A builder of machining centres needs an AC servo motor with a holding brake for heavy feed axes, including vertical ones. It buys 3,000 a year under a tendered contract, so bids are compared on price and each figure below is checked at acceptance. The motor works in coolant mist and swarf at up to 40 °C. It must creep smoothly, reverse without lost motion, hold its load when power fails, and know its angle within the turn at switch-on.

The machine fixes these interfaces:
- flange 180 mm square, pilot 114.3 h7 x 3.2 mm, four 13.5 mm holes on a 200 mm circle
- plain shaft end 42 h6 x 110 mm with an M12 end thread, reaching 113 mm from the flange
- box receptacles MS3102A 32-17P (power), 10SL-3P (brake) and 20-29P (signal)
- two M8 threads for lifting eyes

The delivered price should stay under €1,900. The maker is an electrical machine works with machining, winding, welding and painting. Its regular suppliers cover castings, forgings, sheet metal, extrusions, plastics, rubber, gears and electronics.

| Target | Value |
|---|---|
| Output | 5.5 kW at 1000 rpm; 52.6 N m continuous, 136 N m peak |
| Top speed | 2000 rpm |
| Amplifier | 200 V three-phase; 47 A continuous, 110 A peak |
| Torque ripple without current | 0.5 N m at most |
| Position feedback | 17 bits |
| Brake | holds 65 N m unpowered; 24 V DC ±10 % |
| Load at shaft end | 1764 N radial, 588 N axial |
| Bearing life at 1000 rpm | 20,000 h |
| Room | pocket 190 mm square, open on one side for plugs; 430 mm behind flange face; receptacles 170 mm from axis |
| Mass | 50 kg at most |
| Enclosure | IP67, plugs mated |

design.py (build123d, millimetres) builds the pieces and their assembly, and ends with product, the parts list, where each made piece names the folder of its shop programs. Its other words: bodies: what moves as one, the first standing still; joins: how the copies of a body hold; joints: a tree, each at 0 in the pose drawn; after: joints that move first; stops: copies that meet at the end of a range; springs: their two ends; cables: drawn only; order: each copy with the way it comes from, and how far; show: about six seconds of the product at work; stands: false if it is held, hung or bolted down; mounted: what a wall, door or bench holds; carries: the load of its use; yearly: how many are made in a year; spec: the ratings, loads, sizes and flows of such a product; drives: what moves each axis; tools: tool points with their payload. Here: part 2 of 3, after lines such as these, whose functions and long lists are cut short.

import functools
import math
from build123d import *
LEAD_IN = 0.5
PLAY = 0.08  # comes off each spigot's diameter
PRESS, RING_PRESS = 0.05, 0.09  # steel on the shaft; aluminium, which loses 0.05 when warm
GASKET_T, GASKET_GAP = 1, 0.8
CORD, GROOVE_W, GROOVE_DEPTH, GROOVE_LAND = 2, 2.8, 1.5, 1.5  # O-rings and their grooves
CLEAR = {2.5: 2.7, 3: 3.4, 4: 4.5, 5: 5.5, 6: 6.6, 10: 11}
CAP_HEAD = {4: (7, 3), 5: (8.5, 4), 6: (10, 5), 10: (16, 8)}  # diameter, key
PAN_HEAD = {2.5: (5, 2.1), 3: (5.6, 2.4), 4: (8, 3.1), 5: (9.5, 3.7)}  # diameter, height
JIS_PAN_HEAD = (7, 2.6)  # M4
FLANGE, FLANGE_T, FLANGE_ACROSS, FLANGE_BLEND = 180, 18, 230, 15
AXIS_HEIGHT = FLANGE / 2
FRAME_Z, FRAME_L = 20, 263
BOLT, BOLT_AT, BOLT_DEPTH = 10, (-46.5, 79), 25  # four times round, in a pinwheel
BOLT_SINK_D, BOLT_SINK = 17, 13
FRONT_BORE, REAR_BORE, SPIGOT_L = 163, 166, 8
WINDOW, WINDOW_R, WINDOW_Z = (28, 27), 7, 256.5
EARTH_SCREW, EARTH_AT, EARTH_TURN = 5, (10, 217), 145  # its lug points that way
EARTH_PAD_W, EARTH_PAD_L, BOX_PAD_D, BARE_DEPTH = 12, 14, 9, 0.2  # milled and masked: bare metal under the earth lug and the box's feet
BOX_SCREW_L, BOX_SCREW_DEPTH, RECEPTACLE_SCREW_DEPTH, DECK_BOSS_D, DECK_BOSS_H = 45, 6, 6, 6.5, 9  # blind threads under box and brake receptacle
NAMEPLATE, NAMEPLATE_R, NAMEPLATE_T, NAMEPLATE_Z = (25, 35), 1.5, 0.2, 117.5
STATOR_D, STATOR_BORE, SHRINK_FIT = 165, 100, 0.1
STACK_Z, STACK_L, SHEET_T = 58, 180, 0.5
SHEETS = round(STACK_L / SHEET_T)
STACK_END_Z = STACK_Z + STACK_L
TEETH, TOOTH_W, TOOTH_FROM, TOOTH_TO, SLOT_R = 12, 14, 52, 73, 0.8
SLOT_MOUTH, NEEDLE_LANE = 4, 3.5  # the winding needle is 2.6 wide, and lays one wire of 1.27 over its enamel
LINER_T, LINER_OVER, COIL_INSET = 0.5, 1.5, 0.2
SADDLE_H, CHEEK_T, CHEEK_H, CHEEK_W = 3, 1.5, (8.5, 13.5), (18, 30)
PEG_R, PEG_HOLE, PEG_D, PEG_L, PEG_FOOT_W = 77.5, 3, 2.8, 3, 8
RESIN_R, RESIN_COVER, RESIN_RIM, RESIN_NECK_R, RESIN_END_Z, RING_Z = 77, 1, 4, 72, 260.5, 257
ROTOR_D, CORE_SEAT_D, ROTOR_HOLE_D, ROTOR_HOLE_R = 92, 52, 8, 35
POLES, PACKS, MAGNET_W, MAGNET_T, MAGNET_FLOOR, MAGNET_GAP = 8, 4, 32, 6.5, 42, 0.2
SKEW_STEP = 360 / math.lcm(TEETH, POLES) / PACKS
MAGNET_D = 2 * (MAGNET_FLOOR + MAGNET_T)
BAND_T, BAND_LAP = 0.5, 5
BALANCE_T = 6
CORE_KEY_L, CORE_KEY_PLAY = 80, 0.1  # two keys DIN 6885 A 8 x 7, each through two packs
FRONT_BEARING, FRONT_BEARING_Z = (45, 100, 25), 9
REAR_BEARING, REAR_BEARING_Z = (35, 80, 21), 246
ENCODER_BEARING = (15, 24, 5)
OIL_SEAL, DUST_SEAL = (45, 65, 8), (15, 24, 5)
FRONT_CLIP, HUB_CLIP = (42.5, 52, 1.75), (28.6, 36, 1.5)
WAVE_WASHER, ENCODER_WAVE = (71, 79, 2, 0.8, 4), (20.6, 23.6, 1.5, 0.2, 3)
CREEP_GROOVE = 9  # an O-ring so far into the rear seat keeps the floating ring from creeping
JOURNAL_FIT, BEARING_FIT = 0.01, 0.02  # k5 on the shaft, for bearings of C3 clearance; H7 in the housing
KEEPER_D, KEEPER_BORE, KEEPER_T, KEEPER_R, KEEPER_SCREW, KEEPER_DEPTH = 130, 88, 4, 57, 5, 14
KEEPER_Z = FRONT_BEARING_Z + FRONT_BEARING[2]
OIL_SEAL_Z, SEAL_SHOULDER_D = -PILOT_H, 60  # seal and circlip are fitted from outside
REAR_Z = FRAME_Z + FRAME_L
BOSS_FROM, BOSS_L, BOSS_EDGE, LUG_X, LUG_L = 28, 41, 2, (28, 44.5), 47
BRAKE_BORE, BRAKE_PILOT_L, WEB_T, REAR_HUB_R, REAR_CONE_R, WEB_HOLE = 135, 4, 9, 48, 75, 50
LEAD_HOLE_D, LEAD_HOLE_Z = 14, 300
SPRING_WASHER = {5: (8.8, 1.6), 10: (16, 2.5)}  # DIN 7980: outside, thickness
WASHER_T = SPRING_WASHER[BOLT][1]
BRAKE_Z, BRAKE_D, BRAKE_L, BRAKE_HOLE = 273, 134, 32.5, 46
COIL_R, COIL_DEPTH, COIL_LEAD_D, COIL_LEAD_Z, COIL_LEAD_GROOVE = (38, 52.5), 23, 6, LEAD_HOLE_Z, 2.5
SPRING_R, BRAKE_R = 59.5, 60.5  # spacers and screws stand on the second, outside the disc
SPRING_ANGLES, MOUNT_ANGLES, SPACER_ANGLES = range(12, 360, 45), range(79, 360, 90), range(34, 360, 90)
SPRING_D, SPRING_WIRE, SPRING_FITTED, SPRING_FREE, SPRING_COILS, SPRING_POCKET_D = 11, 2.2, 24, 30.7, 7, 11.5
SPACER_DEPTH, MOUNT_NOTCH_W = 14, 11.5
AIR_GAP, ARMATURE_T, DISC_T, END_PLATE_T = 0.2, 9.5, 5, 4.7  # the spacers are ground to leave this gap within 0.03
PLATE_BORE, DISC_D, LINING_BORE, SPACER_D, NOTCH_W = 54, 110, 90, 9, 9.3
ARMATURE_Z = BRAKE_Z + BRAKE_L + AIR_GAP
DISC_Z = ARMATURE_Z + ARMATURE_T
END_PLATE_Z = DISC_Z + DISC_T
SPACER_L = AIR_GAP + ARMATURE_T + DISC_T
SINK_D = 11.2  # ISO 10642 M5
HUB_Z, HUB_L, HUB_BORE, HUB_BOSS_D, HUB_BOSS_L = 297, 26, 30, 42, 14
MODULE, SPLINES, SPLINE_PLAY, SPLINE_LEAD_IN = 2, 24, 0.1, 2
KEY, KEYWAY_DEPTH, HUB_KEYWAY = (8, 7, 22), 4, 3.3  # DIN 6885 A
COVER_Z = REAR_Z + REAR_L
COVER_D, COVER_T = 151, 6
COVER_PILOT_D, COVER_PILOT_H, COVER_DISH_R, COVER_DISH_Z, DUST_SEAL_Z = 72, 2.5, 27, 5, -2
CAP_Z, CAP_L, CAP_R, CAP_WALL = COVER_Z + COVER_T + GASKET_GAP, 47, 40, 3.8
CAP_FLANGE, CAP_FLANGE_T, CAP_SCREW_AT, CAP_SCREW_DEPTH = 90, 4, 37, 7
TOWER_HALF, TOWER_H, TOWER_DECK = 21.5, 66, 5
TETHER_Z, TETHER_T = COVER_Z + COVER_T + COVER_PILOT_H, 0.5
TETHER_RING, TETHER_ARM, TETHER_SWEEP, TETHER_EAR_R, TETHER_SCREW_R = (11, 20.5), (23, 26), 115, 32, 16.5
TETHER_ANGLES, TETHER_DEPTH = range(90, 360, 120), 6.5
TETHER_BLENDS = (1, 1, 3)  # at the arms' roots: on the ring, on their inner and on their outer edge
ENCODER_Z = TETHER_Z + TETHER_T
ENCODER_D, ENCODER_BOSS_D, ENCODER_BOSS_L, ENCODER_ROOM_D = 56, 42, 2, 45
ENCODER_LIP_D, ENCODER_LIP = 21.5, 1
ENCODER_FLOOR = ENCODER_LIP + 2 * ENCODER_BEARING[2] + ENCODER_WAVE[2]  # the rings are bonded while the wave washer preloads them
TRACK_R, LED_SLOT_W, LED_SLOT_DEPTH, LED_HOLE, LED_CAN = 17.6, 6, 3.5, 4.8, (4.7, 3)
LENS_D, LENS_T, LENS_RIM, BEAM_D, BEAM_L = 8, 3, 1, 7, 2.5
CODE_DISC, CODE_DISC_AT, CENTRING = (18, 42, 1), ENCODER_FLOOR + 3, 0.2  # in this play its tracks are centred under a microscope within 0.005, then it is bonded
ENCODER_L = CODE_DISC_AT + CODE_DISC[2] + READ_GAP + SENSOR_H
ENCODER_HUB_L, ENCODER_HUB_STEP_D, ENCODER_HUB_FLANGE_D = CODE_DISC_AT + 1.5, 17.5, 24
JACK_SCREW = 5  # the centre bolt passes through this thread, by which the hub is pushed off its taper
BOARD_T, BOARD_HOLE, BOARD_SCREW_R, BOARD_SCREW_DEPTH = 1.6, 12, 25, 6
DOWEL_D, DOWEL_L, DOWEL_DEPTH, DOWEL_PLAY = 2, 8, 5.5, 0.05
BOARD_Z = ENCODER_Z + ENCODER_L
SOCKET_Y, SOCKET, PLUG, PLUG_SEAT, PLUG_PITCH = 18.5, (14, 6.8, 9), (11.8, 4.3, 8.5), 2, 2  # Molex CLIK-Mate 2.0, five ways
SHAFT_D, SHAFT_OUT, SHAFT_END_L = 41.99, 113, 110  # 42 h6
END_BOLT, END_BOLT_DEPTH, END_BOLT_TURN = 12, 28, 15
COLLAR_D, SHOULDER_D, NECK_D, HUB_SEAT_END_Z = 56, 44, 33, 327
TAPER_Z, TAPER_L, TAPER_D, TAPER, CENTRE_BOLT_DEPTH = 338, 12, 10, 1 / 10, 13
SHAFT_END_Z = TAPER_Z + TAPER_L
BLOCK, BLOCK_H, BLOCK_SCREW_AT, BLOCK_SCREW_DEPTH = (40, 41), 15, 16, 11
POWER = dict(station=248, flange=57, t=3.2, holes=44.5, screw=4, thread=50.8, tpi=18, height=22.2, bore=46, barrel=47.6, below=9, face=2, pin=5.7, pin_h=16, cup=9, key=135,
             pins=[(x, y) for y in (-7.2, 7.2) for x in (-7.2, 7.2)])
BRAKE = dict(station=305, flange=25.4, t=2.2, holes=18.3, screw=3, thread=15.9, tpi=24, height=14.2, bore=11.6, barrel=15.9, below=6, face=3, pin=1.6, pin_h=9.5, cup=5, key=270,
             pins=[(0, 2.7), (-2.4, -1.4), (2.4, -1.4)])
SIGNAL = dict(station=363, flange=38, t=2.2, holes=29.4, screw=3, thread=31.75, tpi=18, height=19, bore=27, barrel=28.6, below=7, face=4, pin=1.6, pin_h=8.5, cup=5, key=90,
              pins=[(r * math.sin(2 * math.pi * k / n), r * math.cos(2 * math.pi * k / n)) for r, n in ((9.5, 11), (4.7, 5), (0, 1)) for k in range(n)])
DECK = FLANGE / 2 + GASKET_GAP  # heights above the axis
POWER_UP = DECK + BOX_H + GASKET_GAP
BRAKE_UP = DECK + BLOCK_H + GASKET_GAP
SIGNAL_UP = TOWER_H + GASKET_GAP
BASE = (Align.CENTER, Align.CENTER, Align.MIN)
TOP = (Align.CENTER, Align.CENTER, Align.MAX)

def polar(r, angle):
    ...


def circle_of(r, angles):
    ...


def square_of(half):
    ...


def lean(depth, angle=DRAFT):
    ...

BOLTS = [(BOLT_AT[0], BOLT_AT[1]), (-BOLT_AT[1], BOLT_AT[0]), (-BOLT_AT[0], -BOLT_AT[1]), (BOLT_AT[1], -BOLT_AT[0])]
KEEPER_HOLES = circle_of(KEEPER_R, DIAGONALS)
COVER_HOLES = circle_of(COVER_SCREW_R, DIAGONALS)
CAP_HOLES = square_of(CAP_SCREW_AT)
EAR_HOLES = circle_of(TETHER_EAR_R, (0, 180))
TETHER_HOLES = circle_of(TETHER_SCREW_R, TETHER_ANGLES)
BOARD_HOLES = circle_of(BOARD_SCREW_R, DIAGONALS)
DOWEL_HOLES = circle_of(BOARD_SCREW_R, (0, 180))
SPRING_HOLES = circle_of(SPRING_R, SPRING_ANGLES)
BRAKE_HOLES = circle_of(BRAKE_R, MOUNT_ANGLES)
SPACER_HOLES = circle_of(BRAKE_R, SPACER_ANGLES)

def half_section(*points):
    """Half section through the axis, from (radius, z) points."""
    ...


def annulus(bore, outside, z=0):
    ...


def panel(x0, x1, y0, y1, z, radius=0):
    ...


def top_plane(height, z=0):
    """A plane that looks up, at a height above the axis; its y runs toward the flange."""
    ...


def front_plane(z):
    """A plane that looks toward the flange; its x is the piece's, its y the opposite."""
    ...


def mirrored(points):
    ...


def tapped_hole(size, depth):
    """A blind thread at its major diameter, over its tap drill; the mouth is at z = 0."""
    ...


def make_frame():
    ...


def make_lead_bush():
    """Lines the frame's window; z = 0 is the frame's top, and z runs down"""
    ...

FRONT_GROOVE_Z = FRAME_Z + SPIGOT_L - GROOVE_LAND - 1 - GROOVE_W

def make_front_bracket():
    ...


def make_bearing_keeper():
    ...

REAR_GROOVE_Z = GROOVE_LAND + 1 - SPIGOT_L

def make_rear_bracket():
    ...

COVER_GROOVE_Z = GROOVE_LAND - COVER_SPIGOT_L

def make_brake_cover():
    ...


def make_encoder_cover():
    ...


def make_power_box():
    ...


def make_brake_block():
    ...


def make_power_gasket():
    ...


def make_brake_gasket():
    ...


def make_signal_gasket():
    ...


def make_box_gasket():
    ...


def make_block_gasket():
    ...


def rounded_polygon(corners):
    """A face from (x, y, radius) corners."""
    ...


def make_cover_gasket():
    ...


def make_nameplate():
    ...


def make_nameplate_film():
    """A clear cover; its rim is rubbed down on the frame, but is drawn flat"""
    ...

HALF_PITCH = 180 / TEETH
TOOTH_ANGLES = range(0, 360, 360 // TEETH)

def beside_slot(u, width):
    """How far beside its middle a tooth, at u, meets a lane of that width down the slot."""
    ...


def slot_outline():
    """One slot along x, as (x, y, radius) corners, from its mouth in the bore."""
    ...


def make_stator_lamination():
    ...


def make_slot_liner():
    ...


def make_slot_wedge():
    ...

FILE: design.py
@functools.cache
def make_end_insulator():
    """A saddle on the tooth's end between two cheeks; x is the radius. Its peg stands in the yoke, its saddle between two liners."""
    with BuildPart() as insulator:
        with BuildSketch(Plane.YZ.offset(TOOTH_FROM - 1)) as saddle:
            Trapezoid(TOOTH_W, SADDLE_H, 88, align=(Align.CENTER, Align.MIN))
            fillet(saddle.vertices().group_by(Axis.Y)[-1], SADDLE_H / 2)
        extrude(amount=TOOTH_TO - TOOTH_FROM + 2)
        for start, height, width in zip((TOOTH_FROM - CHEEK_T, TOOTH_TO), CHEEK_H, CHEEK_W):
            extrude(panel(start, start + CHEEK_T, -width / 2, width / 2, 0, 0.5), height, taper=0.6)
        extrude(panel(TOOTH_TO + 0.5, PEG_R + PEG_HOLE, -PEG_FOOT_W / 2, PEG_FOOT_W / 2, 0, 0.5), CHEEK_T, taper=1)
        with Locations((PEG_R, 0)):
            Cone(PEG_D / 2 - 0.1, PEG_D / 2, PEG_L, align=TOP)
    return insulator.part


def coil_build(u):
    """How thick the coil lies on its tooth at the radius u."""
    return beside_slot(u, NEEDLE_LANE) - TOOTH_W / 2 - LINER_T


@functools.cache
def make_coil():
    """72 turns of 1.18 wire, which fill 61 % of the envelope that is drawn; x is the radius, z = 0 the stack's middle."""
    width, length = TOOTH_W + 2 * LINER_T, STACK_L + 2 * SADDLE_H
    radii = (TOOTH_FROM + LINER_T + COIL_INSET, TOOTH_TO - LINER_T - COIL_INSET)
    with BuildPart() as coil:
        for u in radii:
            with BuildSketch(Plane.YZ.offset(u)):
                RectangleRounded(width + 2 * coil_build(u), length + 2 * coil_build(u), SADDLE_H / 2 + coil_build(u))
        loft()
        with BuildSketch(Plane.YZ):
            RectangleRounded(width, length, SADDLE_H / 2)
        extrude(amount=TOOTH_TO, mode=Mode.SUBTRACT)
    return coil.part


def make_winding_resin():
    """Cast in the frame under vacuum, round a mandrel: it soaks the coils, fills the slots, holds the phase rings and leads the coil ends' heat to the frame."""
    bore, (low, high) = STATOR_BORE / 2, (height + RESIN_COVER for height in CHEEK_H)
    slot = rounded_polygon(slot_outline())
    liner, wedge, insulator, coil = make_slot_liner(), make_slot_wedge(), make_end_insulator(), make_coil()
    with BuildPart() as resin:
        with BuildSketch(Plane.XY.offset(STACK_Z)):
            with PolarLocations(0, TEETH, start_angle=HALF_PITCH):
                add(slot)
            Circle(bore, mode=Mode.SUBTRACT)
        extrude(amount=STACK_L)
        revolve(half_section((bore, STACK_Z), (bore, STACK_Z - low), (TOOTH_TO - 1, STACK_Z - high), (FRONT_BORE / 2, STACK_Z - high), (FRONT_BORE / 2, STACK_Z)), Axis.Z)
        revolve(half_section((bore, STACK_END_Z), (STATOR_D / 2, STACK_END_Z), (STATOR_D / 2, STACK_END_Z + RESIN_RIM), (RESIN_R, STACK_END_Z + RESIN_RIM), (RESIN_R, STACK_END_Z + high),
                        (RESIN_NECK_R, STACK_END_Z + high), (RESIN_NECK_R, RESIN_END_Z), (bore, RESIN_END_Z)), Axis.Z)
        for piece, plane, start in ((liner, Plane.XY.offset(STACK_Z - LINER_OVER), HALF_PITCH), (wedge, Plane.XY.offset(STACK_Z - LINER_OVER), HALF_PITCH),
                                    (insulator, front_plane(STACK_Z), 0), (insulator, Plane.XY.offset(STACK_END_Z), 0), (coil, Plane.XY.offset(STACK_Z + STACK_L / 2), 0)):
            with Locations(plane), PolarLocations(0, TEETH, start_angle=start):
                add(piece, mode=Mode.SUBTRACT)
    return resin.part


# ================================================================ Rotor
POLE_ANGLES = range(0, 360, 360 // POLES)
ROTOR_HOLES = circle_of(ROTOR_HOLE_R, POLE_ANGLES)
PACK_L, PACK_SHEETS = STACK_L / PACKS, SHEETS // PACKS
MAGNET_L, POCKET_W = PACK_L - MAGNET_GAP, MAGNET_W + MAGNET_GAP
# Every sheet has four keyways, each one step further from its pole; each pack goes on the key by another of them
KEYWAY_ANGLES = [180 / POLES + k * 360 / PACKS + (k - (PACKS - 1) / 2) * SKEW_STEP for k in range(PACKS)]
PACK_TURNS = [90 - angle for angle in KEYWAY_ANGLES]
FRONT_CLIP_Z, HUB_CLIP_Z = FRONT_BEARING_Z - FRONT_CLIP[2], HUB_Z + HUB_L
CLIP_PLAY = 0.1
KEY_Z, CORE_KEY_Z = HUB_Z + HUB_L / 2, (STACK_Z + PACK_L, STACK_END_Z - PACK_L)
KEYWAYS = [(HUB_BORE, KEY_Z, KEY[2]), *[(CORE_SEAT_D, z, CORE_KEY_L) for z in CORE_KEY_Z]]  # seat, middle, length
ROTOR_BORE = CORE_SEAT_D + RING_PRESS - PRESS
SHEET_KEYWAY = (ROTOR_BORE / 2 - 2, CORE_SEAT_D / 2 + HUB_KEYWAY, -(KEY[0] + CORE_KEY_PLAY) / 2, (KEY[0] + CORE_KEY_PLAY) / 2)
MAGNET_POCKET = (MAGNET_FLOOR, ROTOR_D / 2 + 1, -POCKET_W / 2, POCKET_W / 2)
# Diameter, station where it ends, chamfer at its outer end
SHAFT_FRONT = [(SHAFT_D, SHAFT_END_L - SHAFT_OUT, 1), (FRONT_BEARING[0] + JOURNAL_FIT, KEEPER_Z, LEAD_IN), (COLLAR_D, STACK_Z - BALANCE_T, LEAD_IN)]
SHAFT_REAR = [(DUST_SEAL[0], HUB_SEAT_END_Z, 1), (HUB_BORE - BEARING_FIT, HUB_Z, LEAD_IN), (NECK_D, REAR_BEARING_Z + REAR_BEARING[2] + 1, 0.3),
              (REAR_BEARING[0] + JOURNAL_FIT, REAR_BEARING_Z, 0.3), (SHOULDER_D, STACK_END_Z + BALANCE_T + 1, 0.3), (CORE_SEAT_D + RING_PRESS, STACK_Z - BALANCE_T, 1)]


def stepped(steps, z, way):
    """The outline of shaft steps that grow from the station z in that direction."""
    points = []
    for d, end, chamfer_size in steps:
        points += [(d / 2 - chamfer_size, z), (d / 2, z + way * chamfer_size), (d / 2, end)]
        z = end
    return points


SHAFT_FRONT_LINE = stepped(SHAFT_FRONT, -SHAFT_OUT, 1)
SHAFT_REAR_LINE = [(TAPER_D / 2 - 0.3, SHAFT_END_Z), ((TAPER_D + 0.3 * TAPER) / 2, SHAFT_END_Z - 0.3), ((TAPER_D + TAPER_L * TAPER) / 2, TAPER_Z), *stepped(SHAFT_REAR, TAPER_Z, -1)]
CLIP_GROOVES = ((FRONT_CLIP[0], FRONT_CLIP_Z - CLIP_PLAY, FRONT_CLIP[2] + CLIP_PLAY), (HUB_CLIP[0], HUB_CLIP_Z, HUB_CLIP[2] + CLIP_PLAY))
CENTRE_D = {END_BOLT: 14, 4: 5.5}  # 60 degree centres at the mouths of the end threads


def make_shaft():
    with BuildPart() as shaft:
        revolve(half_section((0, -SHAFT_OUT), *SHAFT_FRONT_LINE, *SHAFT_REAR_LINE[::-1], (0, SHAFT_END_Z)), Axis.Z)
        for d, z, width in CLIP_GROOVES:  # DIN 471
            extrude(annulus(d, COLLAR_D, z), width, mode=Mode.SUBTRACT)
        for plane, size, depth in ((front_plane(-SHAFT_OUT), END_BOLT, END_BOLT_DEPTH), (Plane.XY.offset(SHAFT_END_Z), 4, CENTRE_BOLT_DEPTH)):
            with Locations(plane):
                add(tapped_hole(size, depth), mode=Mode.SUBTRACT)
                Cone(0, CENTRE_D[size] / 2, lean(CENTRE_D[size] / 2, 60), align=TOP, mode=Mode.SUBTRACT)
        for seat, z, length in KEYWAYS:
            with BuildSketch(top_plane(seat / 2 - KEYWAY_DEPTH, z)):
                SlotOverall(length, KEY[0], rotation=90)
            extrude(amount=KEY[1], mode=Mode.SUBTRACT)
    return shaft.part


def make_rotor_lamination():
    """A flat pocket locates each magnet between two ribs."""
    with BuildPart() as sheet:
        extrude(annulus(ROTOR_BORE, ROTOR_D), SHEET_T)
        for cut, angles in ((panel(*SHEET_KEYWAY, 0, 0.3), KEYWAY_ANGLES), (panel(*MAGNET_POCKET, 0, 0.3), POLE_ANGLES)):
            for angle in angles:
                extrude(cut.rotate(Axis.Z, angle), SHEET_T, mode=Mode.SUBTRACT)
        with Locations(*ROTOR_HOLES):
            Hole(ROTOR_HOLE_D / 2)
    return sheet.part


def chamfered_ring(bore, outside, width, edge=LEAD_IN):
    r0, r1 = bore / 2, outside / 2
    return half_section((r0, edge), (r0 + edge, 0), (r1 - edge, 0), (r1, edge), (r1, width - edge), (r1 - edge, width), (r0 + edge, width), (r0, width - edge))


def make_balance_ring():
    with BuildPart() as ring:
        revolve(chamfered_ring(CORE_SEAT_D, MAGNET_D, BALANCE_T), Axis.Z)
    return ring.part


def make_magnet():
    """Flat underneath and round on top; x is the radius."""
    with BuildPart() as magnet:
        with BuildSketch() as section:
            Circle(MAGNET_D / 2)
            with Locations((MAGNET_FLOOR, 0)):
                Rectangle(2 * MAGNET_T, MAGNET_W, align=(Align.MIN, Align.CENTER), mode=Mode.INTERSECT)
            chamfer(section.vertices().group_by(Axis.X)[0], 0.3)
        extrude(amount=MAGNET_L)
    return magnet.part


def make_retaining_band():
    with BuildPart() as band:
        extrude(annulus(MAGNET_D, MAGNET_D + 2 * BAND_T), STACK_L + 2 * BAND_LAP)
    return band.part


# ================================================================ Brake
SPRING_POCKET = SPRING_FITTED - AIR_GAP


def make_brake_body():
    with BuildPart() as body:
        revolve(chamfered_ring(BRAKE_HOLE, BRAKE_D - PLAY, BRAKE_L), Axis.Z)
        extrude(annulus(2 * COIL_R[0], 2 * COIL_R[1], BRAKE_L - COIL_DEPTH), COIL_DEPTH, mode=Mode.SUBTRACT)
        with Locations(Plane.XY.offset(BRAKE_L)):
            with Locations(*SPRING_HOLES):
                Hole(SPRING_POCKET_D / 2, SPRING_POCKET)
            with Locations(*BRAKE_HOLES):
                Hole(CLEAR[6] / 2, BRAKE_L)
            with Locations(*SPACER_HOLES):
                add(tapped_hole(5, SPACER_DEPTH), mode=Mode.SUBTRACT)
        with Locations(top_plane(BRAKE_D / 2, COIL_LEAD_Z - BRAKE_Z)):
            Hole(COIL_LEAD_D / 2, BRAKE_D / 2 - COIL_R[1] + 2)
        with BuildSketch(top_plane(BRAKE_D / 2 - COIL_LEAD_GROOVE)):  # the leads lie here while the body slides in
            SlotCenterToCenter(2 * (COIL_LEAD_Z - BRAKE_Z), COIL_LEAD_D, rotation=90)
        extrude(amount=COIL_LEAD_GROOVE, mode=Mode.SUBTRACT)
    return body.part


def make_brake_coil():
    with BuildPart() as coil:
        revolve(chamfered_ring(2 * COIL_R[0] + 0.2, 2 * COIL_R[1] - 0.2, COIL_DEPTH - 1, 1), Axis.Z)
    return coil.part


def make_brake_spring():
    with BuildPart() as spring:
        extrude(annulus(SPRING_D - 2 * SPRING_WIRE, SPRING_D), SPRING_FITTED)
    return spring.part


def notched_plate(outside, *notches):
    """notches: (width, angles) in its rim. Through those at MOUNT_ANGLES the closed brake is screwed in."""
    with BuildSketch() as face:
        add(annulus(PLATE_BORE, outside))
        for width, angles in notches:
            with PolarLocations(BRAKE_R + width, len(angles), start_angle=angles[0]):
                SlotCenterToCenter(2 * width, width, mode=Mode.SUBTRACT)
    return face.sketch


def armature_face():
    return notched_plate(BRAKE_D - 1, (NOTCH_W, SPACER_ANGLES), (MOUNT_NOTCH_W, MOUNT_ANGLES))


def end_plate_face():
    return notched_plate(BRAKE_D, (MOUNT_NOTCH_W, MOUNT_ANGLES))


def make_armature():
    with BuildPart() as armature:
        extrude(armature_face(), ARMATURE_T)
    return armature.part


def make_end_plate():
    with BuildPart() as plate:
        extrude(end_plate_face(), END_PLATE_T)
        with Locations(Plane.XY.offset(END_PLATE_T)), Locations(*SPACER_HOLES):
            CounterSinkHole(CLEAR[5] / 2, SINK_D / 2, counter_sink_angle=90)
    return plate.part


def make_spacer():
    with BuildPart() as spacer:
        extrude(annulus(CLEAR[5], SPACER_D), SPACER_L)
        chamfer(spacer.faces().sort_by(Axis.Z)[-1].outer_wire().edges(), 0.3)
    return spacer.part


def spline_outline(play, z=0):
    """Involute teeth of 20 degrees; play widens them, for the disc's bore."""
    pitch_r = MODULE * SPLINES / 2
    base_r, root_r, tip_r = pitch_r * math.cos(math.radians(20)), pitch_r - 1.25 * MODULE, pitch_r + MODULE
    if play:
        root_r, tip_r = base_r + 0.2, tip_r + 0.3
    involute = lambda r: math.tan(a := math.acos(min(base_r / r, 1))) - a
    half = lambda r: math.degrees((math.pi * MODULE / 2 + play) / (2 * pitch_r) + involute(pitch_r) - involute(r))
    foot = max(root_r, base_r)
    with BuildSketch(Plane.XY.offset(z)) as outline:
        with BuildLine():
            for middle in range(0, 360, 360 // SPLINES):
                for way in (-1, 1):
                    ThreePointArc(*[polar(r, middle + way * half(r)) for r in (foot, pitch_r, tip_r)])
                    if root_r < foot:
                        Line(polar(root_r, middle + way * half(foot)), polar(foot, middle + way * half(foot)))
                ThreePointArc(*[polar(tip_r, middle + way * half(tip_r)) for way in (-1, 0, 1)])
                ThreePointArc(*[polar(root_r, middle + a) for a in (half(foot), 180 / SPLINES, 360 / SPLINES - half(foot))])
        make_face()
    return outline.sketch


SPLINE_TIP_R = MODULE * (SPLINES + 2) / 2
HUB_OUTSIDE = [(HUB_BOSS_D / 2, 0), (HUB_BOSS_D / 2, HUB_BOSS_L), (SPLINE_TIP_R - SPLINE_LEAD_IN, HUB_BOSS_L), (SPLINE_TIP_R, HUB_BOSS_L + SPLINE_LEAD_IN)]


def make_brake_hub():
    with BuildPart() as hub:
        with BuildSketch():
            Circle(HUB_BOSS_D / 2)
        extrude(amount=HUB_BOSS_L)
        extrude(spline_outline(0, HUB_BOSS_L), HUB_L - HUB_BOSS_L)
        r, tip = HUB_BORE / 2, SPLINE_TIP_R + 1
        revolve(half_section(HUB_OUTSIDE[2], (tip, HUB_BOSS_L), (tip, HUB_BOSS_L + SPLINE_LEAD_IN + 1)), Axis.Z, mode=Mode.SUBTRACT)  # leads the teeth into the disc
        revolve(half_section((0, 0), (r + LEAD_IN, 0), (r, LEAD_IN), (r, HUB_L), (0, HUB_L)), Axis.Z, mode=Mode.SUBTRACT)
        extrude(panel(0, r + HUB_KEYWAY, -KEY[0] / 2, KEY[0] / 2, 0), HUB_L, mode=Mode.SUBTRACT)
    return hub.part


def make_friction_disc():
    with BuildPart() as disc:
        extrude(annulus(LINING_BORE, DISC_D), DISC_T)
        with BuildSketch(Plane.XY.offset(0.5)):
            Circle(LINING_BORE / 2)
        extrude(amount=DISC_T - 1)
        extrude(spline_outline(SPLINE_PLAY), DISC_T, mode=Mode.SUBTRACT)
    return disc.part


# ================================================================ Encoder
ENCODER_OUTSIDE = [(ENCODER_BOSS_D / 2, 0), (ENCODER_BOSS_D / 2, ENCODER_BOSS_L), (ENCODER_D / 2, ENCODER_BOSS_L), (ENCODER_D / 2, ENCODER_L - 0.3), (ENCODER_D / 2 - 0.3, ENCODER_L)]
ENCODER_SEAT_R = (ENCODER_BEARING[1] + BEARING_FIT) / 2
ENCODER_INSIDE = [(ENCODER_ROOM_D / 2, ENCODER_L), (ENCODER_ROOM_D / 2, ENCODER_FLOOR), (ENCODER_SEAT_R + 0.3, ENCODER_FLOOR), (ENCODER_SEAT_R, ENCODER_FLOOR - 0.3),
                  (ENCODER_SEAT_R, ENCODER_LIP), (ENCODER_LIP_D / 2, ENCODER_LIP), (ENCODER_LIP_D / 2, 0)]
HUB_SEAT_R = (ENCODER_BEARING[0] - BEARING_FIT) / 2  # the rings are bonded
ENCODER_HUB_NOSE = [(HUB_SEAT_R - 0.3, 0), (HUB_SEAT_R, 0.3), (HUB_SEAT_R, ENCODER_FLOOR), (ENCODER_HUB_STEP_D / 2, ENCODER_FLOOR), (ENCODER_HUB_STEP_D / 2, ENCODER_FLOOR + 1),
                    (ENCODER_HUB_FLANGE_D / 2, ENCODER_FLOOR + 1), (ENCODER_HUB_FLANGE_D / 2, CODE_DISC_AT)]
ENCODER_HUB_TAIL = [((CODE_DISC[0] - CENTRING) / 2 - 0.3, ENCODER_HUB_L), ((CODE_DISC[0] - CENTRING) / 2, ENCODER_HUB_L - 0.3), ((CODE_DISC[0] - CENTRING) / 2, CODE_DISC_AT)]
ENCODER_HUB_CONE = [((TAPER_D + (SHAFT_END_Z - ENCODER_Z - z) * TAPER) / 2, z) for z in (0, SHAFT_END_Z - ENCODER_Z + 1.5)]  # taper 1:10


def make_encoder_body():
    with BuildPart() as body:
        revolve(half_section(*ENCODER_OUTSIDE, *ENCODER_INSIDE), Axis.Z)
        with BuildSketch():
            with Locations((0, -TRACK_R - ENCODER_D / 4)):
                SlotCenterToCenter(ENCODER_D / 2, LED_SLOT_W, rotation=90)
        extrude(amount=LED_SLOT_DEPTH, mode=Mode.SUBTRACT)
        with Locations((0, -TRACK_R)):
            Hole(LED_HOLE / 2)
        with Locations((0, -TRACK_R, ENCODER_FLOOR)):
            CounterBoreHole(BEAM_D / 2, LENS_D / 2, LENS_T, LENS_T + BEAM_L)
        with Locations(Plane.XY.offset(ENCODER_L)), Locations(*DOWEL_HOLES):
            Hole(DOWEL_D / 2, DOWEL_DEPTH + 1)
        with Locations(front_plane(0)), Locations(*mirrored(TETHER_HOLES)):
            add(tapped_hole(3, TETHER_DEPTH), mode=Mode.SUBTRACT)
        with Locations(Plane.XY.offset(ENCODER_L)), Locations(*BOARD_HOLES):
            add(tapped_hole(2.5, BOARD_SCREW_DEPTH), mode=Mode.SUBTRACT)
    return body.part


def make_encoder_hub():
    hole, floor = JACK_SCREW / 2, ENCODER_HUB_CONE[-1][1]
    with BuildPart() as hub:
        revolve(half_section(*ENCODER_HUB_NOSE, *ENCODER_HUB_TAIL[::-1], (hole, ENCODER_HUB_L), (hole, floor), *ENCODER_HUB_CONE[::-1]), Axis.Z)
    return hub.part


def tether_face():
    """A ring with two curved spring arms: stiff against turning, soft along the axis, and long enough to follow the shaft's end across it."""
    arm_r, arm_w = sum(TETHER_ARM) / 2, TETHER_ARM[1] - TETHER_ARM[0]
    with BuildSketch() as face:
        add(annulus(2 * TETHER_RING[0], 2 * TETHER_RING[1]))
        for turn in (0, 180):
            SlotArc(Edge.make_circle(arm_r, start_angle=turn, end_angle=turn + TETHER_SWEEP), arm_w)
            SlotCenterPoint(polar((arm_r + TETHER_RING[1] - 1) / 2 - 0.5, turn + TETHER_SWEEP), polar(arm_r - 1, turn + TETHER_SWEEP), 2 * arm_w)
            SlotCenterPoint(polar((arm_r + TETHER_EAR_R) / 2 + 0.5, turn), polar(TETHER_EAR_R, turn), 7.5)
        for r, blend in zip((TETHER_RING[1], *TETHER_ARM), TETHER_BLENDS):
            fillet([corner for corner in face.vertices() if abs(math.hypot(corner.X, corner.Y) - r) < 0.01], blend)
        with Locations(*TETHER_HOLES, *EAR_HOLES):
            Circle(CLEAR[3] / 2, mode=Mode.SUBTRACT)
    return face.sketch


def make_tether():
    with BuildPart() as tether:
        extrude(tether_face(), TETHER_T)
    return tether.part


def make_code_disc():
    with BuildPart() as disc:
        extrude(annulus(*CODE_DISC[:2]), CODE_DISC[2])
    return disc.part


def make_encoder_board():
    with BuildPart() as board:
        extrude(annulus(BOARD_HOLE, ENCODER_D), BOARD_T)
        with Locations(*BOARD_HOLES):
            Hole(CLEAR[2.5] / 2)
        with Locations(*DOWEL_HOLES):
            Hole((DOWEL_D + DOWEL_PLAY) / 2)
    return board.part


def make_led():
    """A TO-46 can with a flat window; z = 0 is the top of its flange."""
    with BuildPart() as led:
        Cylinder(LED_CAN[0] / 2, LED_CAN[1], align=BASE)
        Cylinder(LED_CAN[0] / 2 + 0.35, 0.3, align=TOP)
        with GridLocations(2.54, 0, 2, 1):
            Cylinder(0.25, 2, align=TOP)
    return led.part


def make_collimator():
    """Its asphere is drawn as an arc"""
    r = (LENS_D - PLAY / 2) / 2
    with BuildPart() as lens:
        with BuildSketch(Plane.XZ):
            with BuildLine():
                Polyline((0, LENS_T), (0, 0), (r, 0), (r, LENS_RIM))
                TangentArc((0, LENS_T), (r, LENS_RIM), tangent=(1, 0))
            make_face()
        revolve(axis=Axis.Z)
    return lens.part


def make_dowel():
    with BuildPart() as dowel:
        Cylinder(DOWEL_D / 2, DOWEL_L, align=BASE)
        chamfer(dowel.edges().filter_by(GeomType.CIRCLE), 0.2)
    return dowel.part

def make_encoder_socket():
    with BuildPart() as socket:
        Box(*SOCKET, align=BASE)
        with Locations((0, 0, PLUG_SEAT)):
            Box(PLUG[0] + 0.1, PLUG[1] + 0.1, PLUG[2], align=BASE, mode=Mode.SUBTRACT)
        with Locations((0, PLUG[1] / 2, PLUG_SEAT)):
            Box(4.1, SOCKET[1] / 2, PLUG[2], align=BASE, mode=Mode.SUBTRACT)
    return socket.part


def make_encoder_plug():
    with BuildPart() as plug:
        Box(*PLUG, align=BASE)
        with Locations((0, PLUG[1] / 2)):
            Box(4, 1.2, PLUG[2], align=BASE)
    return plug.part


# ================================================================ Bought parts
def make_receptacle(size):
    """The shell; z = 0 is the flange's underside."""
    r, bore, t, pitch = size["thread"] / 2, size["bore"] / 2, size["t"], 25.4 / size["tpi"]
    top, neck, collar = t + size["height"], t + size["height"] / 6, 1.25 * t
    crests = [neck + 1 + k * pitch for k in range(int((top - neck - 2.5) / pitch))]
    thread = [p for z in crests for p in ((r, z), (r - 0.3 * pitch, z + 0.4 * pitch), (r, z + 0.8 * pitch))]
    with BuildPart() as shell:
        with BuildSketch():
            RectangleRounded(size["flange"], size["flange"], (size["flange"] - size["holes"]) / 2)
            with Locations(*square_of(size["holes"] / 2)):
                Circle(size["screw"] / 2 + 0.15, mode=Mode.SUBTRACT)
        extrude(amount=t)
        fillet(shell.faces().sort_by(Axis.Z)[-1].outer_wire().edges(), t / 5)
        revolve(half_section((0, -size["below"]), (size["barrel"] / 2, -size["below"]), (size["barrel"] / 2, 0), (r + 0.3, 0), (r + 0.3, collar), (r - 0.7, collar), (r - 0.7, neck), *thread, (r, top - 0.8), (r - 0.8, top), (0, top)), Axis.Z)
        revolve(half_section((0, -size["below"]), (size["barrel"] / 2 - 1.5, -size["below"]), (size["barrel"] / 2 - 1.5, t), (bore, t), (bore, top - 0.3), (bore + 0.3, top), (0, top)), Axis.Z, mode=Mode.SUBTRACT)
        with Locations((0, 0, t + size["face"])), PolarLocations(bore, 1, start_angle=size["key"]):
            Box(2, 1.6, size["height"] / 2, align=BASE)
    return shell.part


def make_insert(size):
    inner, face, contact = size["barrel"] / 2 - 1.5, size["t"] + size["face"], make_contact(size)
    with BuildPart() as insert:
        revolve(half_section((0, -size["below"]), (inner, -size["below"]), (inner, size["t"]), (size["bore"] / 2, size["t"]), (size["bore"] / 2, face), (0, face)), Axis.Z)
        with Locations(*size["pins"]):
            add(contact, mode=Mode.SUBTRACT)
    return insert.part


def make_contact(size):
    """Solder cup, collar and pin."""
    r, cup, tip = size["pin"] / 2, -size["below"] - size["cup"], size["t"] + size["face"] + size["pin_h"]
    with BuildPart() as contact:
        revolve(half_section((0, cup), (r + 0.4, cup), (r + 0.4, -2), (r + 0.8, -2), (r + 0.8, 0), (r, 0), (r, tip), (0, tip)), Axis.Z)
        fillet(contact.edges().filter_by(GeomType.CIRCLE).sort_by(Axis.Z)[-1], 0.7 * r)
    return contact.part


def make_inner_ring(bore, outside, width):
    with BuildPart() as ring:
        revolve(chamfered_ring(bore, bore + 0.32 * (outside - bore), width, width / 16), Axis.Z)
        with Locations((0, 0, width / 2)):
            Torus((bore + outside) / 4, 0.15 * (outside - bore) + 0.03, mode=Mode.SUBTRACT)
    return ring.part


def make_outer_ring(bore, outside, width):
    """With its seals, and its balls drawn as their path"""
    lip, ring_r, r, edge = (bore + 0.32 * (outside - bore)) / 2 + 0.05, (outside - 0.3 * (outside - bore)) / 2, outside / 2, width / 16
    with BuildPart() as ring:
        revolve(half_section((lip, edge), (ring_r, edge), (ring_r, 0), (r - edge, 0), (r, edge), (r, width - edge), (r - edge, width), (ring_r, width), (ring_r, width - edge), (lip, width - edge)), Axis.Z)
        with Locations((0, 0, width / 2)):
            Torus((bore + outside) / 4, 0.15 * (outside - bore))
    return ring.part


def make_lip_seal(bore, outside, width):
    """DIN 3760 A; its open side looks toward +z."""
    r0, r1, wall = bore / 2, outside / 2, width / 6
    with BuildPart() as seal:
        revolve(half_section((r0 + wall / 2, 0), (r1 - wall / 2, 0), (r1, wall / 2), (r1, width), (r1 - wall, width), (r1 - wall, wall), (r0 + 1.5 * wall, wall),
                        (r0 + 1.5 * wall, 0.8 * width), (r0 + wall / 2, 0.8 * width), (r0 - 0.15, 0.6 * width), (r0 + wall / 2, 0.3 * width)), Axis.Z)
    return seal.part


def make_o_ring(bore):
    with BuildPart() as ring:
        Torus((bore + CORD) / 2, CORD / 2)
    return ring.part


def make_circlip(groove, outside, thickness):
    with BuildPart() as clip:
        with BuildSketch():
            with Locations((0, -0.8)):
                Circle(outside / 2 - 0.8)
            with Locations((-4, groove / 2 + 2.5), (4, groove / 2 + 2.5)):
                Circle(3)
                Circle(1.2, mode=Mode.SUBTRACT)
            Circle(groove / 2, mode=Mode.SUBTRACT)
            Rectangle(2.4, outside, align=(Align.CENTER, Align.MIN), mode=Mode.SUBTRACT)
        extrude(amount=thickness)
    return clip.part


def make_wave_washer(bore, outside, gap, thickness, waves):
    """Drawn only 0.2 higher than the gap that it presses in"""
    rise = (gap + 0.2 - thickness) / 2
    rims = [Edge.make_spline([(*polar(d / 2, a), rise * (1 + math.cos(math.radians(waves * a)))) for a in range(0, 360, 5)], periodic=True) for d in (bore, outside)]
    with BuildPart() as washer:
        add(Solid.extrude(Face.make_surface_from_curves(*rims), (0, 0, thickness)))
    return washer.part


def make_key(length):
    with BuildPart() as key:
        with BuildSketch():
            SlotOverall(length, KEY[0], rotation=90)
        extrude(amount=KEY[1])
        chamfer(key.edges().filter_by(Plane.XY), 0.3)
    return key.part


LUG_W, LUG_T, LUG_BARREL_D, LUG_BARREL_L, LUG_REACH = 9.5, 1.2, 7.1, 8.5, 17.5


def make_earth_lug():
    with BuildPart() as lug:
        with BuildSketch():
            Circle(LUG_W / 2)
            Rectangle(LUG_BARREL_D - 1.5, LUG_REACH - LUG_BARREL_L + 2, align=(Align.CENTER, Align.MIN))
            Circle(EARTH_SCREW / 2 + 0.15, mode=Mode.SUBTRACT)
        extrude(amount=LUG_T)
        with BuildSketch(Plane.XZ.offset(-LUG_REACH)):
            with Locations((0, LUG_BARREL_D / 2)):
                Circle(LUG_BARREL_D / 2)
        extrude(amount=LUG_BARREL_L)
    return lug.part


def shank(size, length):
    tip = min(0.12 * size, 0.6)
    return [(size / 2, -length + tip), (size / 2 - tip, -length), (0, -length)]


def make_cap_screw(size, length):
    head, key = CAP_HEAD[size]
    with BuildPart() as screw:
        revolve(half_section((0, size), (head / 2 - 0.09 * size, size), (head / 2, 0.9 * size), (head / 2, 0), (size / 2, 0), *shank(size, length)), Axis.Z)
        with BuildSketch(Plane.XY.offset(size)):
            RegularPolygon(key / 2, 6, major_radius=False)
        extrude(amount=-0.55 * size, mode=Mode.SUBTRACT)
    return screw.part


def make_pan_screw(size, length, head_size=None):
    head, height = head_size or PAN_HEAD[size]
    with BuildPart() as screw:
        revolve(half_section((0, height), (head / 2, height), (head / 2, 0), (size / 2, 0), *shank(size, length)), Axis.Z)
        fillet(screw.edges().filter_by(GeomType.CIRCLE).sort_by(Axis.Z)[-1], 0.55 * height)
        for turn in (0, 90):
            with BuildSketch(Plane.XZ.rotated((0, 0, turn))):
                Polygon((-0.5 * size, height), (-0.15 * size, 0.3 * height), (0.15 * size, 0.3 * height), (0.5 * size, height), align=None)
            extrude(amount=0.11 * size, both=True, mode=Mode.SUBTRACT)
    return screw.part


def make_countersunk_screw(size, length):
    with BuildPart() as screw:
        revolve(half_section((0, 0), (SINK_D / 2, 0), (size / 2, (size - SINK_D) / 2), *shank(size, length)), Axis.Z)
        with BuildSketch():
            RegularPolygon(1.5, 6, major_radius=False)
        extrude(amount=-2.2, mode=Mode.SUBTRACT)
    return screw.part


def make_end_bolt():
    across, height = 18, 7.5
    with BuildPart() as bolt:
        with BuildSketch():
            RegularPolygon(across / 2, 6, major_radius=False)
        extrude(amount=height)
        revolve(half_section((0, 0), (across / 2, 0), (across / 2 + 2, 1.5), (across / 2 + 2, height - 1.5), (across / 2, height), (0, height)), Axis.Z, mode=Mode.INTERSECT)
        revolve(half_section((0, 0), (END_BOLT / 2, 0), *shank(END_BOLT, 25)), Axis.Z)
    return bolt.part


def make_spring_washer(size):
    """Drawn pressed flat."""
    outside, thickness = SPRING_WASHER[size]
    with BuildPart() as washer:
        extrude(annulus(size + 0.2, outside), thickness)
        extrude(panel(0, outside, -0.4, 0.4, 0), thickness, mode=Mode.SUBTRACT)
    return washer.part


# ================================================================ Places
MOTOR = Plane((0, 0, AXIS_HEIGHT), x_dir=(-1, 0, 0), z_dir=(0, 1, 0))
FLIP = Rot(180, 0, 0)
LUG_UP = FLANGE / 2 - BARE_DEPTH


def on_axis(station, at=(0, 0), turn=0):
    return MOTOR.location * Pos(*at, station) * Rot(0, 0, turn)


def on_top(station, height, at=(0, 0), turn=0):
    return Pos(at[0], station + at[1], AXIS_HEIGHT + height) * Rot(0, 0, turn)


if __name__ == "__main__":
    stator_sheet, rotor_sheet, liner, insulator = make_stator_lamination(), make_rotor_lamination(), make_slot_liner(), make_end_insulator()
    coil, magnet, balance_ring, spring, spacer = make_coil(), make_magnet(), make_balance_ring(), make_brake_spring(), make_spacer()
    small_inner, small_outer, washer = make_inner_ring(*ENCODER_BEARING), make_outer_ring(*ENCODER_BEARING), make_spring_washer(BOLT)
    contacts = {name: make_contact(size) for name, size in (("power", POWER), ("brake", BRAKE), ("signal", SIGNAL))}
    cap_screw, pan_screw = functools.cache(make_cap_screw), functools.cache(make_pan_screw)
    sunk_screw, wedge, core_key, dowel = make_countersunk_screw(5, 30), make_slot_wedge(), make_key(CORE_KEY_L), make_dowel()
    earth_x, earth_z = EARTH_AT
    squeeze = (GASKET_T - GASKET_GAP) / 2
    small_bearings = [ENCODER_Z + ENCODER_LIP + k * (ENCODER_BEARING[2] + ENCODER_WAVE[2]) for k in range(2)]
    assembly = Compound(children=[
        on_axis(FRAME_Z) * make_frame(),  # Frame-1
        on_axis(0) * make_front_bracket(),  # Front bracket-1
        on_axis(REAR_Z) * make_rear_bracket(),  # Rear bracket-1
        on_axis(COVER_Z) * make_brake_cover(),  # Brake cover-1
        on_axis(CAP_Z) * make_encoder_cover(),  # Encoder cover-1
        on_top(POWER["station"], DECK) * make_power_box(),  # Power box-1
        on_top(BRAKE["station"], DECK) * make_brake_block(),  # Brake block-1
        on_top(NAMEPLATE_Z, FLANGE / 2) * make_nameplate(),  # Nameplate-1
        on_top(NAMEPLATE_Z, FLANGE / 2 + NAMEPLATE_T) * make_nameplate_film(),  # Nameplate film-1
        *[on_axis(BOLT_SINK - WASHER_T, p) * FLIP * cap_screw(BOLT, 30) for p in BOLTS],  # Front bolt
        *[on_axis(REAR_Z + BOSS_L, p) * washer for p in BOLTS],  # Spring washer
        *[on_axis(BOLT_SINK - WASHER_T, p) * washer for p in BOLTS],  # Spring washer
        *[on_axis(REAR_Z + BOSS_L + WASHER_T, p) * cap_screw(BOLT, 65) for p in BOLTS],  # Rear bolt
        *[on_axis(COVER_Z + COVER_T, p) * cap_screw(4, 16) for p in COVER_HOLES],  # Brake cover screw
        *[on_axis(CAP_Z + CAP_FLANGE_T, p) * cap_screw(4, 10) for p in CAP_HOLES],  # Encoder cover screw
        on_axis(FRONT_GROOVE_Z + GROOVE_W / 2) * make_o_ring(FRONT_BORE - 2 * GROOVE_DEPTH),  # Front O-ring-1
        on_axis(REAR_Z + REAR_GROOVE_Z + GROOVE_W / 2) * make_o_ring(REAR_BORE - 2 * GROOVE_DEPTH),  # Rear O-ring-1
        on_axis(COVER_Z + COVER_GROOVE_Z + GROOVE_W / 2) * make_o_ring(BRAKE_BORE - 2 * GROOVE_DEPTH),  # Cover O-ring-1
        on_axis(COVER_Z + COVER_T - squeeze) * make_cover_gasket(),  # Cover gasket-1
        *[on_axis(STACK_Z + k * SHEET_T) * stator_sheet for k in range(SHEETS)],  # Stator lamination
        *[on_axis(STACK_Z - LINER_OVER, turn=a + HALF_PITCH) * liner for a in TOOTH_ANGLES],  # Slot liner
        *[on_axis(STACK_Z, turn=a) * FLIP * insulator for a in TOOTH_ANGLES],  # End insulator
        *[on_axis(STACK_END_Z, turn=a) * insulator for a in TOOTH_ANGLES],  # End insulator
        *[on_axis(STACK_Z + STACK_L / 2, turn=a) * coil for a in TOOTH_ANGLES],  # Stator coil
        *[on_axis(STACK_Z - LINER_OVER, turn=a + HALF_PITCH) * wedge for a in TOOTH_ANGLES],  # Slot wedge
        on_axis(0) * make_winding_resin(),  # Winding resin-1
        on_axis(0) * make_shaft(),  # Shaft-1
        on_axis(-SHAFT_OUT, turn=90 + END_BOLT_TURN) * FLIP * make_end_bolt(),  # End bolt-1
        *[on_axis(z) * balance_ring for z in (STACK_Z - BALANCE_T, STACK_END_Z)],  # Balance ring
        *[on_top(z, CORE_SEAT_D / 2 - KEYWAY_DEPTH) * core_key for z in CORE_KEY_Z],  # Core key
        *[on_axis(STACK_Z + k * SHEET_T, turn=PACK_TURNS[k // PACK_SHEETS]) * rotor_sheet for k in range(SHEETS)],  # Rotor lamination
        *[on_axis(STACK_Z + k * PACK_L + MAGNET_GAP / 2, turn=turn + a) * magnet for k, turn in enumerate(PACK_TURNS) for a in POLE_ANGLES],  # Magnet
        on_axis(STACK_Z - BAND_LAP) * make_retaining_band(),  # Retaining band-1
        on_axis(FRONT_BEARING_Z) * make_inner_ring(*FRONT_BEARING),  # Front bearing inner ring-1
        on_axis(FRONT_BEARING_Z) * make_outer_ring(*FRONT_BEARING),  # Front bearing outer ring-1
        on_axis(FRONT_CLIP_Z) * make_circlip(*FRONT_CLIP),  # Front circlip-1
        on_axis(KEEPER_Z) * make_bearing_keeper(),  # Bearing keeper-1
        *[on_axis(KEEPER_Z + KEEPER_T, p) * cap_screw(KEEPER_SCREW, 16) for p in KEEPER_HOLES],  # Keeper screw
        on_axis(OIL_SEAL_Z + OIL_SEAL[2]) * FLIP * make_lip_seal(*OIL_SEAL),  # Oil seal-1
        on_axis(REAR_BEARING_Z) * make_inner_ring(*REAR_BEARING),  # Rear bearing inner ring-1
        on_axis(REAR_BEARING_Z) * make_outer_ring(*REAR_BEARING),  # Rear bearing outer ring-1
        on_axis(REAR_BEARING_Z + REAR_BEARING[2] - 0.1) * make_wave_washer(*WAVE_WASHER),  # Wave washer-1
        on_axis(REAR_BEARING_Z + CREEP_GROOVE + GROOVE_W / 2) * make_o_ring(REAR_BEARING[1] + 2 * (GROOVE_DEPTH - CORD)),  # Bearing O-ring-1
        on_axis(BRAKE_Z) * make_brake_body(),  # Brake body-1
        on_axis(BRAKE_Z + BRAKE_L - COIL_DEPTH) * make_brake_coil(),  # Brake coil-1
        *[on_axis(BRAKE_Z + BRAKE_L, p) * cap_screw(6, 40) for p in BRAKE_HOLES],  # Brake screw
        *[on_axis(ARMATURE_Z - SPRING_FITTED, p) * spring for p in SPRING_HOLES],  # Brake spring
        *[on_axis(BRAKE_Z + BRAKE_L, p) * spacer for p in SPACER_HOLES],  # Spacer
        on_axis(ARMATURE_Z) * make_armature(),  # Armature-1
        on_axis(DISC_Z, turn=90) * make_friction_disc(),  # Friction disc-1
        on_axis(END_PLATE_Z) * make_end_plate(),  # End plate-1
        *[on_axis(END_PLATE_Z + END_PLATE_T, p) * sunk_screw for p in SPACER_HOLES],  # End plate screw
        on_axis(HUB_Z, turn=90) * make_brake_hub(),  # Brake hub-1
        on_top(KEY_Z, HUB_BORE / 2 - KEYWAY_DEPTH) * make_key(KEY[2]),  # Hub key-1
        on_axis(HUB_CLIP_Z, turn=180) * make_circlip(*HUB_CLIP),  # Hub circlip-1
        on_axis(COVER_Z + DUST_SEAL_Z + DUST_SEAL[2]) * FLIP * make_lip_seal(*DUST_SEAL),  # Dust seal-1
        on_axis(TETHER_Z) * make_tether(),  # Tether-1
        *[on_axis(TETHER_Z, p) * FLIP * pan_screw(3, 6) for p in TETHER_HOLES],  # Tether screw
        *[on_axis(ENCODER_Z, p) * pan_screw(3, 6) for p in EAR_HOLES],  # Tether screw
        on_axis(ENCODER_Z) * make_encoder_body(),  # Encoder body-1
        on_axis(ENCODER_Z) * make_encoder_hub(),  # Encoder hub-1
        *[on_axis(z) * small_inner for z in small_bearings],  # Encoder bearing inner ring
        *[on_axis(z) * small_outer for z in small_bearings],  # Encoder bearing outer ring
        on_axis(small_bearings[0] + ENCODER_BEARING[2] - 0.1) * make_wave_washer(*ENCODER_WAVE),  # Encoder wave washer-1
        on_axis(ENCODER_Z + CODE_DISC_AT) * make_code_disc(),  # Code disc-1
        on_axis(ENCODER_Z + ENCODER_HUB_L) * cap_screw(4, 16),  # Centre bolt-1
        on_axis(ENCODER_Z + LED_SLOT_DEPTH, (0, -TRACK_R)) * make_led(),  # Encoder LED-1
        on_axis(ENCODER_Z + ENCODER_FLOOR - LENS_T, (0, -TRACK_R)) * make_collimator(),  # Collimator-1
        *[on_axis(BOARD_Z - DOWEL_DEPTH, p) * dowel for p in DOWEL_HOLES],  # Board dowel
        on_axis(BOARD_Z) * make_encoder_board(),  # Encoder board-1
        *[on_axis(BOARD_Z + BOARD_T, p) * pan_screw(2.5, 6) for p in BOARD_HOLES],  # Board screw
        on_axis(BOARD_Z + BOARD_T, (0, SOCKET_Y)) * make_encoder_socket(),  # Encoder socket-1
        on_axis(BOARD_Z + BOARD_T + PLUG_SEAT, (0, SOCKET_Y)) * make_encoder_plug(),  # Encoder plug-1
        on_top(WINDOW_Z, FLANGE / 2) * FLIP * make_lead_bush(),  # Lead bush-1
        on_top(earth_z, LUG_UP, (-earth_x, 0), 90 - EARTH_TURN) * make_earth_lug(),  # Earth lug-1
        on_top(earth_z, LUG_UP + LUG_T, (-earth_x, 0)) * make_spring_washer(EARTH_SCREW),  # Earth washer-1
        on_top(earth_z, LUG_UP + LUG_T + SPRING_WASHER[EARTH_SCREW][1], (-earth_x, 0)) * pan_screw(EARTH_SCREW, 10),  # Earth screw-1
        on_top(POWER["station"], FLANGE / 2 - squeeze) * make_box_gasket(),  # Box gasket-1
        on_top(POWER["station"], POWER_UP - GASKET_GAP - squeeze) * make_power_gasket(),  # Power gasket-1
        on_top(POWER["station"], POWER_UP) * make_receptacle(POWER),  # Power receptacle-1
        on_top(POWER["station"], POWER_UP) * make_insert(POWER),  # Power insert-1
        *[on_top(POWER["station"], POWER_UP, p) * contacts["power"] for p in POWER["pins"]],  # Power contact
        *[on_top(POWER["station"], POWER_UP + POWER["t"], p, 20) * pan_screw(4, BOX_SCREW_L, JIS_PAN_HEAD) for p in square_of(POWER["holes"] / 2)],  # Box screw
        on_top(BRAKE["station"], FLANGE / 2 - squeeze) * make_block_gasket(),  # Block gasket-1
        *[on_top(BRAKE["station"], DECK + BLOCK_H, p, 30) * pan_screw(3, 25) for p in square_of(BLOCK_SCREW_AT)],  # Block screw
        on_top(BRAKE["station"], BRAKE_UP - GASKET_GAP - squeeze) * make_brake_gasket(),  # Brake gasket-1
        on_top(BRAKE["station"], BRAKE_UP) * make_receptacle(BRAKE),  # Brake receptacle-1
        on_top(BRAKE["station"], BRAKE_UP) * make_insert(BRAKE),  # Brake insert-1
        *[on_top(BRAKE["station"], BRAKE_UP, p) * contacts["brake"] for p in BRAKE["pins"]],  # Brake contact
        on_top(SIGNAL["station"], TOWER_H - squeeze) * make_signal_gasket(),  # Signal gasket-1
        on_top(SIGNAL["station"], SIGNAL_UP) * make_receptacle(SIGNAL),  # Signal receptacle-1
        on_top(SIGNAL["station"], SIGNAL_UP) * make_insert(SIGNAL),  # Signal insert-1
        *[on_top(SIGNAL["station"], SIGNAL_UP, p) * contacts["signal"] for p in SIGNAL["pins"]],  # Signal contact
        *[on_top(s["station"], up + s["t"], p, 45) * pan_screw(3, 8) for s, up in ((BRAKE, BRAKE_UP), (SIGNAL, SIGNAL_UP)) for p in square_of(s["holes"] / 2)],  # Receptacle screw
    ])


# ================================================================ Product
def copies(name, count, first=1):
    return [f"{name}-{k}" for k in range(first, first + count)]


def made(name, material, finish, **more):
    return {name: {"folder": name.lower().replace(" ", "_"), "material": material, "finish": finish, **more}}


def bought(name, what, **more):
    return {name: {"bought": what, **more}}


def bearing(name, what, grams):
    return {**bought(f"{name} inner ring", what, material="bearing steel 100Cr6", finish="steel", grams=round(0.3 * grams, 1)),
            **bought(f"{name} outer ring", what, material="bearing steel 100Cr6", finish="steel", grams=round(0.7 * grams, 1))}


def receptacle(name, what, shell, insert, contact, grams):
    return {**bought(f"{name} receptacle", what, material="aluminium", finish=shell, grams=grams[0]),
            **bought(f"{name} insert", what, material="phenolic", finish=insert, grams=grams[1]),
            **bought(f"{name} contact", what, material="brass", finish=contact, grams=grams[2])}


def point(x, y, station):
    """From the rear view's x, y and a station to the product's frame."""
    return [round(-x, 2), round(station, 2), round(AXIS_HEIGHT + y, 2)]


def way(x, y, z):
    return [round(-x, 3), round(z, 3), round(y, 3)]


def lead(d, colour, *stops):
    return {"d": d, "finish": f"{colour} plastic", "through": [["stator", point(*s[:3]), *([way(*s[3])] if len(s) > 3 else [])] for s in stops]}


def cup(size, height, pin):
    """The mouth of a receptacle's solder cup."""
    x, y = size["pins"][pin]
    return -x, height - size["below"] - size["cup"], size["station"] + y


COIL_START, COIL_FINISH = -3, 3  # where its two ends leave a coil, beside the tooth's middle


def coil_end(tooth, u, v=0):
    """A place on the rear end of the coil on the tooth at that angle."""
    (ux, uy), (vx, vy) = polar(u, tooth), polar(v, tooth + 90)
    return ux + vx, uy + vy, STACK_END_Z + SADDLE_H + coil_build(u)


def phase_ring(colour, first, u):
    """Three sleeved links, in arches behind the coil ends, join the starts of every third coil."""
    for start in range(first, first + 270, 90):
        arch = [(*polar(u, start + a), RING_Z) for a in range(15, 90, 15)]
        yield lead(4, colour, coil_end(start, u, COIL_START), *arch, coil_end(start + 90, u, COIL_START))


def crossover(tooth):
    """The winding wire runs on, sleeved, from one coil's finish to the next one's start."""
    u = TOOTH_FROM + 2
    return lead(1.6, "yellow", coil_end(tooth, u, COIL_FINISH), (*polar(u, tooth + HALF_PITCH), coil_end(tooth, u)[2] + 2), coil_end(tooth + 2 * HALF_PITCH, u, COIL_START))


def power_lead(colour, pin, bends):
    """It leaves its cup downward; bends: (turn about the lead, angle, radius), as on the forming board."""
    at, heading, toward = Vector(cup(POWER, POWER_UP, pin)), Vector(DOWN), Vector(REARWARD)
    stops = [(*at, DOWN)]
    for turn, angle, radius in bends:
        toward = toward.rotate(Axis((0, 0, 0), heading), turn)
        centre, hinge = at + toward * radius, Axis((0, 0, 0), heading.cross(toward))
        for _ in range(2):
            heading, toward = heading.rotate(hinge, angle / 2), toward.rotate(hinge, angle / 2)
            at = centre - toward * radius
            stops.append((*at, tuple(heading)))
    return lead(POWER_LEAD_D, colour, *stops)


def brake_lead(pin, first):
    """It winds down the lead hole from the angle first, so that the receptacle can be lifted to solder it."""
    rows = ((4.8, 89), (5.4, 85.8), (5.5, 83.5), (5.5, 81.5), (5.5, 79.5), (5.5, 77.5), (5.5, 75.5), (5.2, 73.5), (4, 71), (2.2, 67.5), (1.5, 63.5), (1.3, 59))
    winds = [(x, y, LEAD_HOLE_Z + z) for k, (r, y) in enumerate(rows) for x, z in [polar(r, first - 45 * k)]]
    x, _, z = winds[-1]
    return lead(1.3, "blue", (*cup(BRAKE, BRAKE_UP, pin), DOWN), *winds, (x, COIL_R[1] - 0.1, z, DOWN))


def signal_lead(colour, way_in_plug, pin):
    """Its loop lets the cover come off far enough to reach the plug."""
    x, middle, z = (way_in_plug - 2) * PLUG_PITCH, 12, PLUG_TOP_Z + 8
    r, end = middle - x, cup(SIGNAL, SIGNAL_UP, pin)
    return lead(1.3, colour, (x, SOCKET_Y, PLUG_TOP_Z, REARWARD), (x, 10, z, DOWN), (middle, 10 - r, z, (1, 0, 0)), (middle + r, 10, z, UP),
                (9 - x, 32, z - 4), (*end, UP))


DOWN, UP, REARWARD, FORWARD = (0, -1, 0), (0, 1, 0), (0, 0, 1), (0, 0, -1)
POWER_LEAD_D = 5  # 8 mm2 fine-stranded in FEP; no bend is tighter than three diameters
PLUG_TOP_Z = BOARD_Z + BOARD_T + PLUG_SEAT + PLUG[2]
PHASE_RINGS = (("black", 150, 68), ("red", 120, 62.5), ("white", 90, 57))  # colour, first coil, radius
SIGNAL_WIRES = (("red", 9), ("black", 10), ("light blue", 0), ("white", 1), ("green", 2))
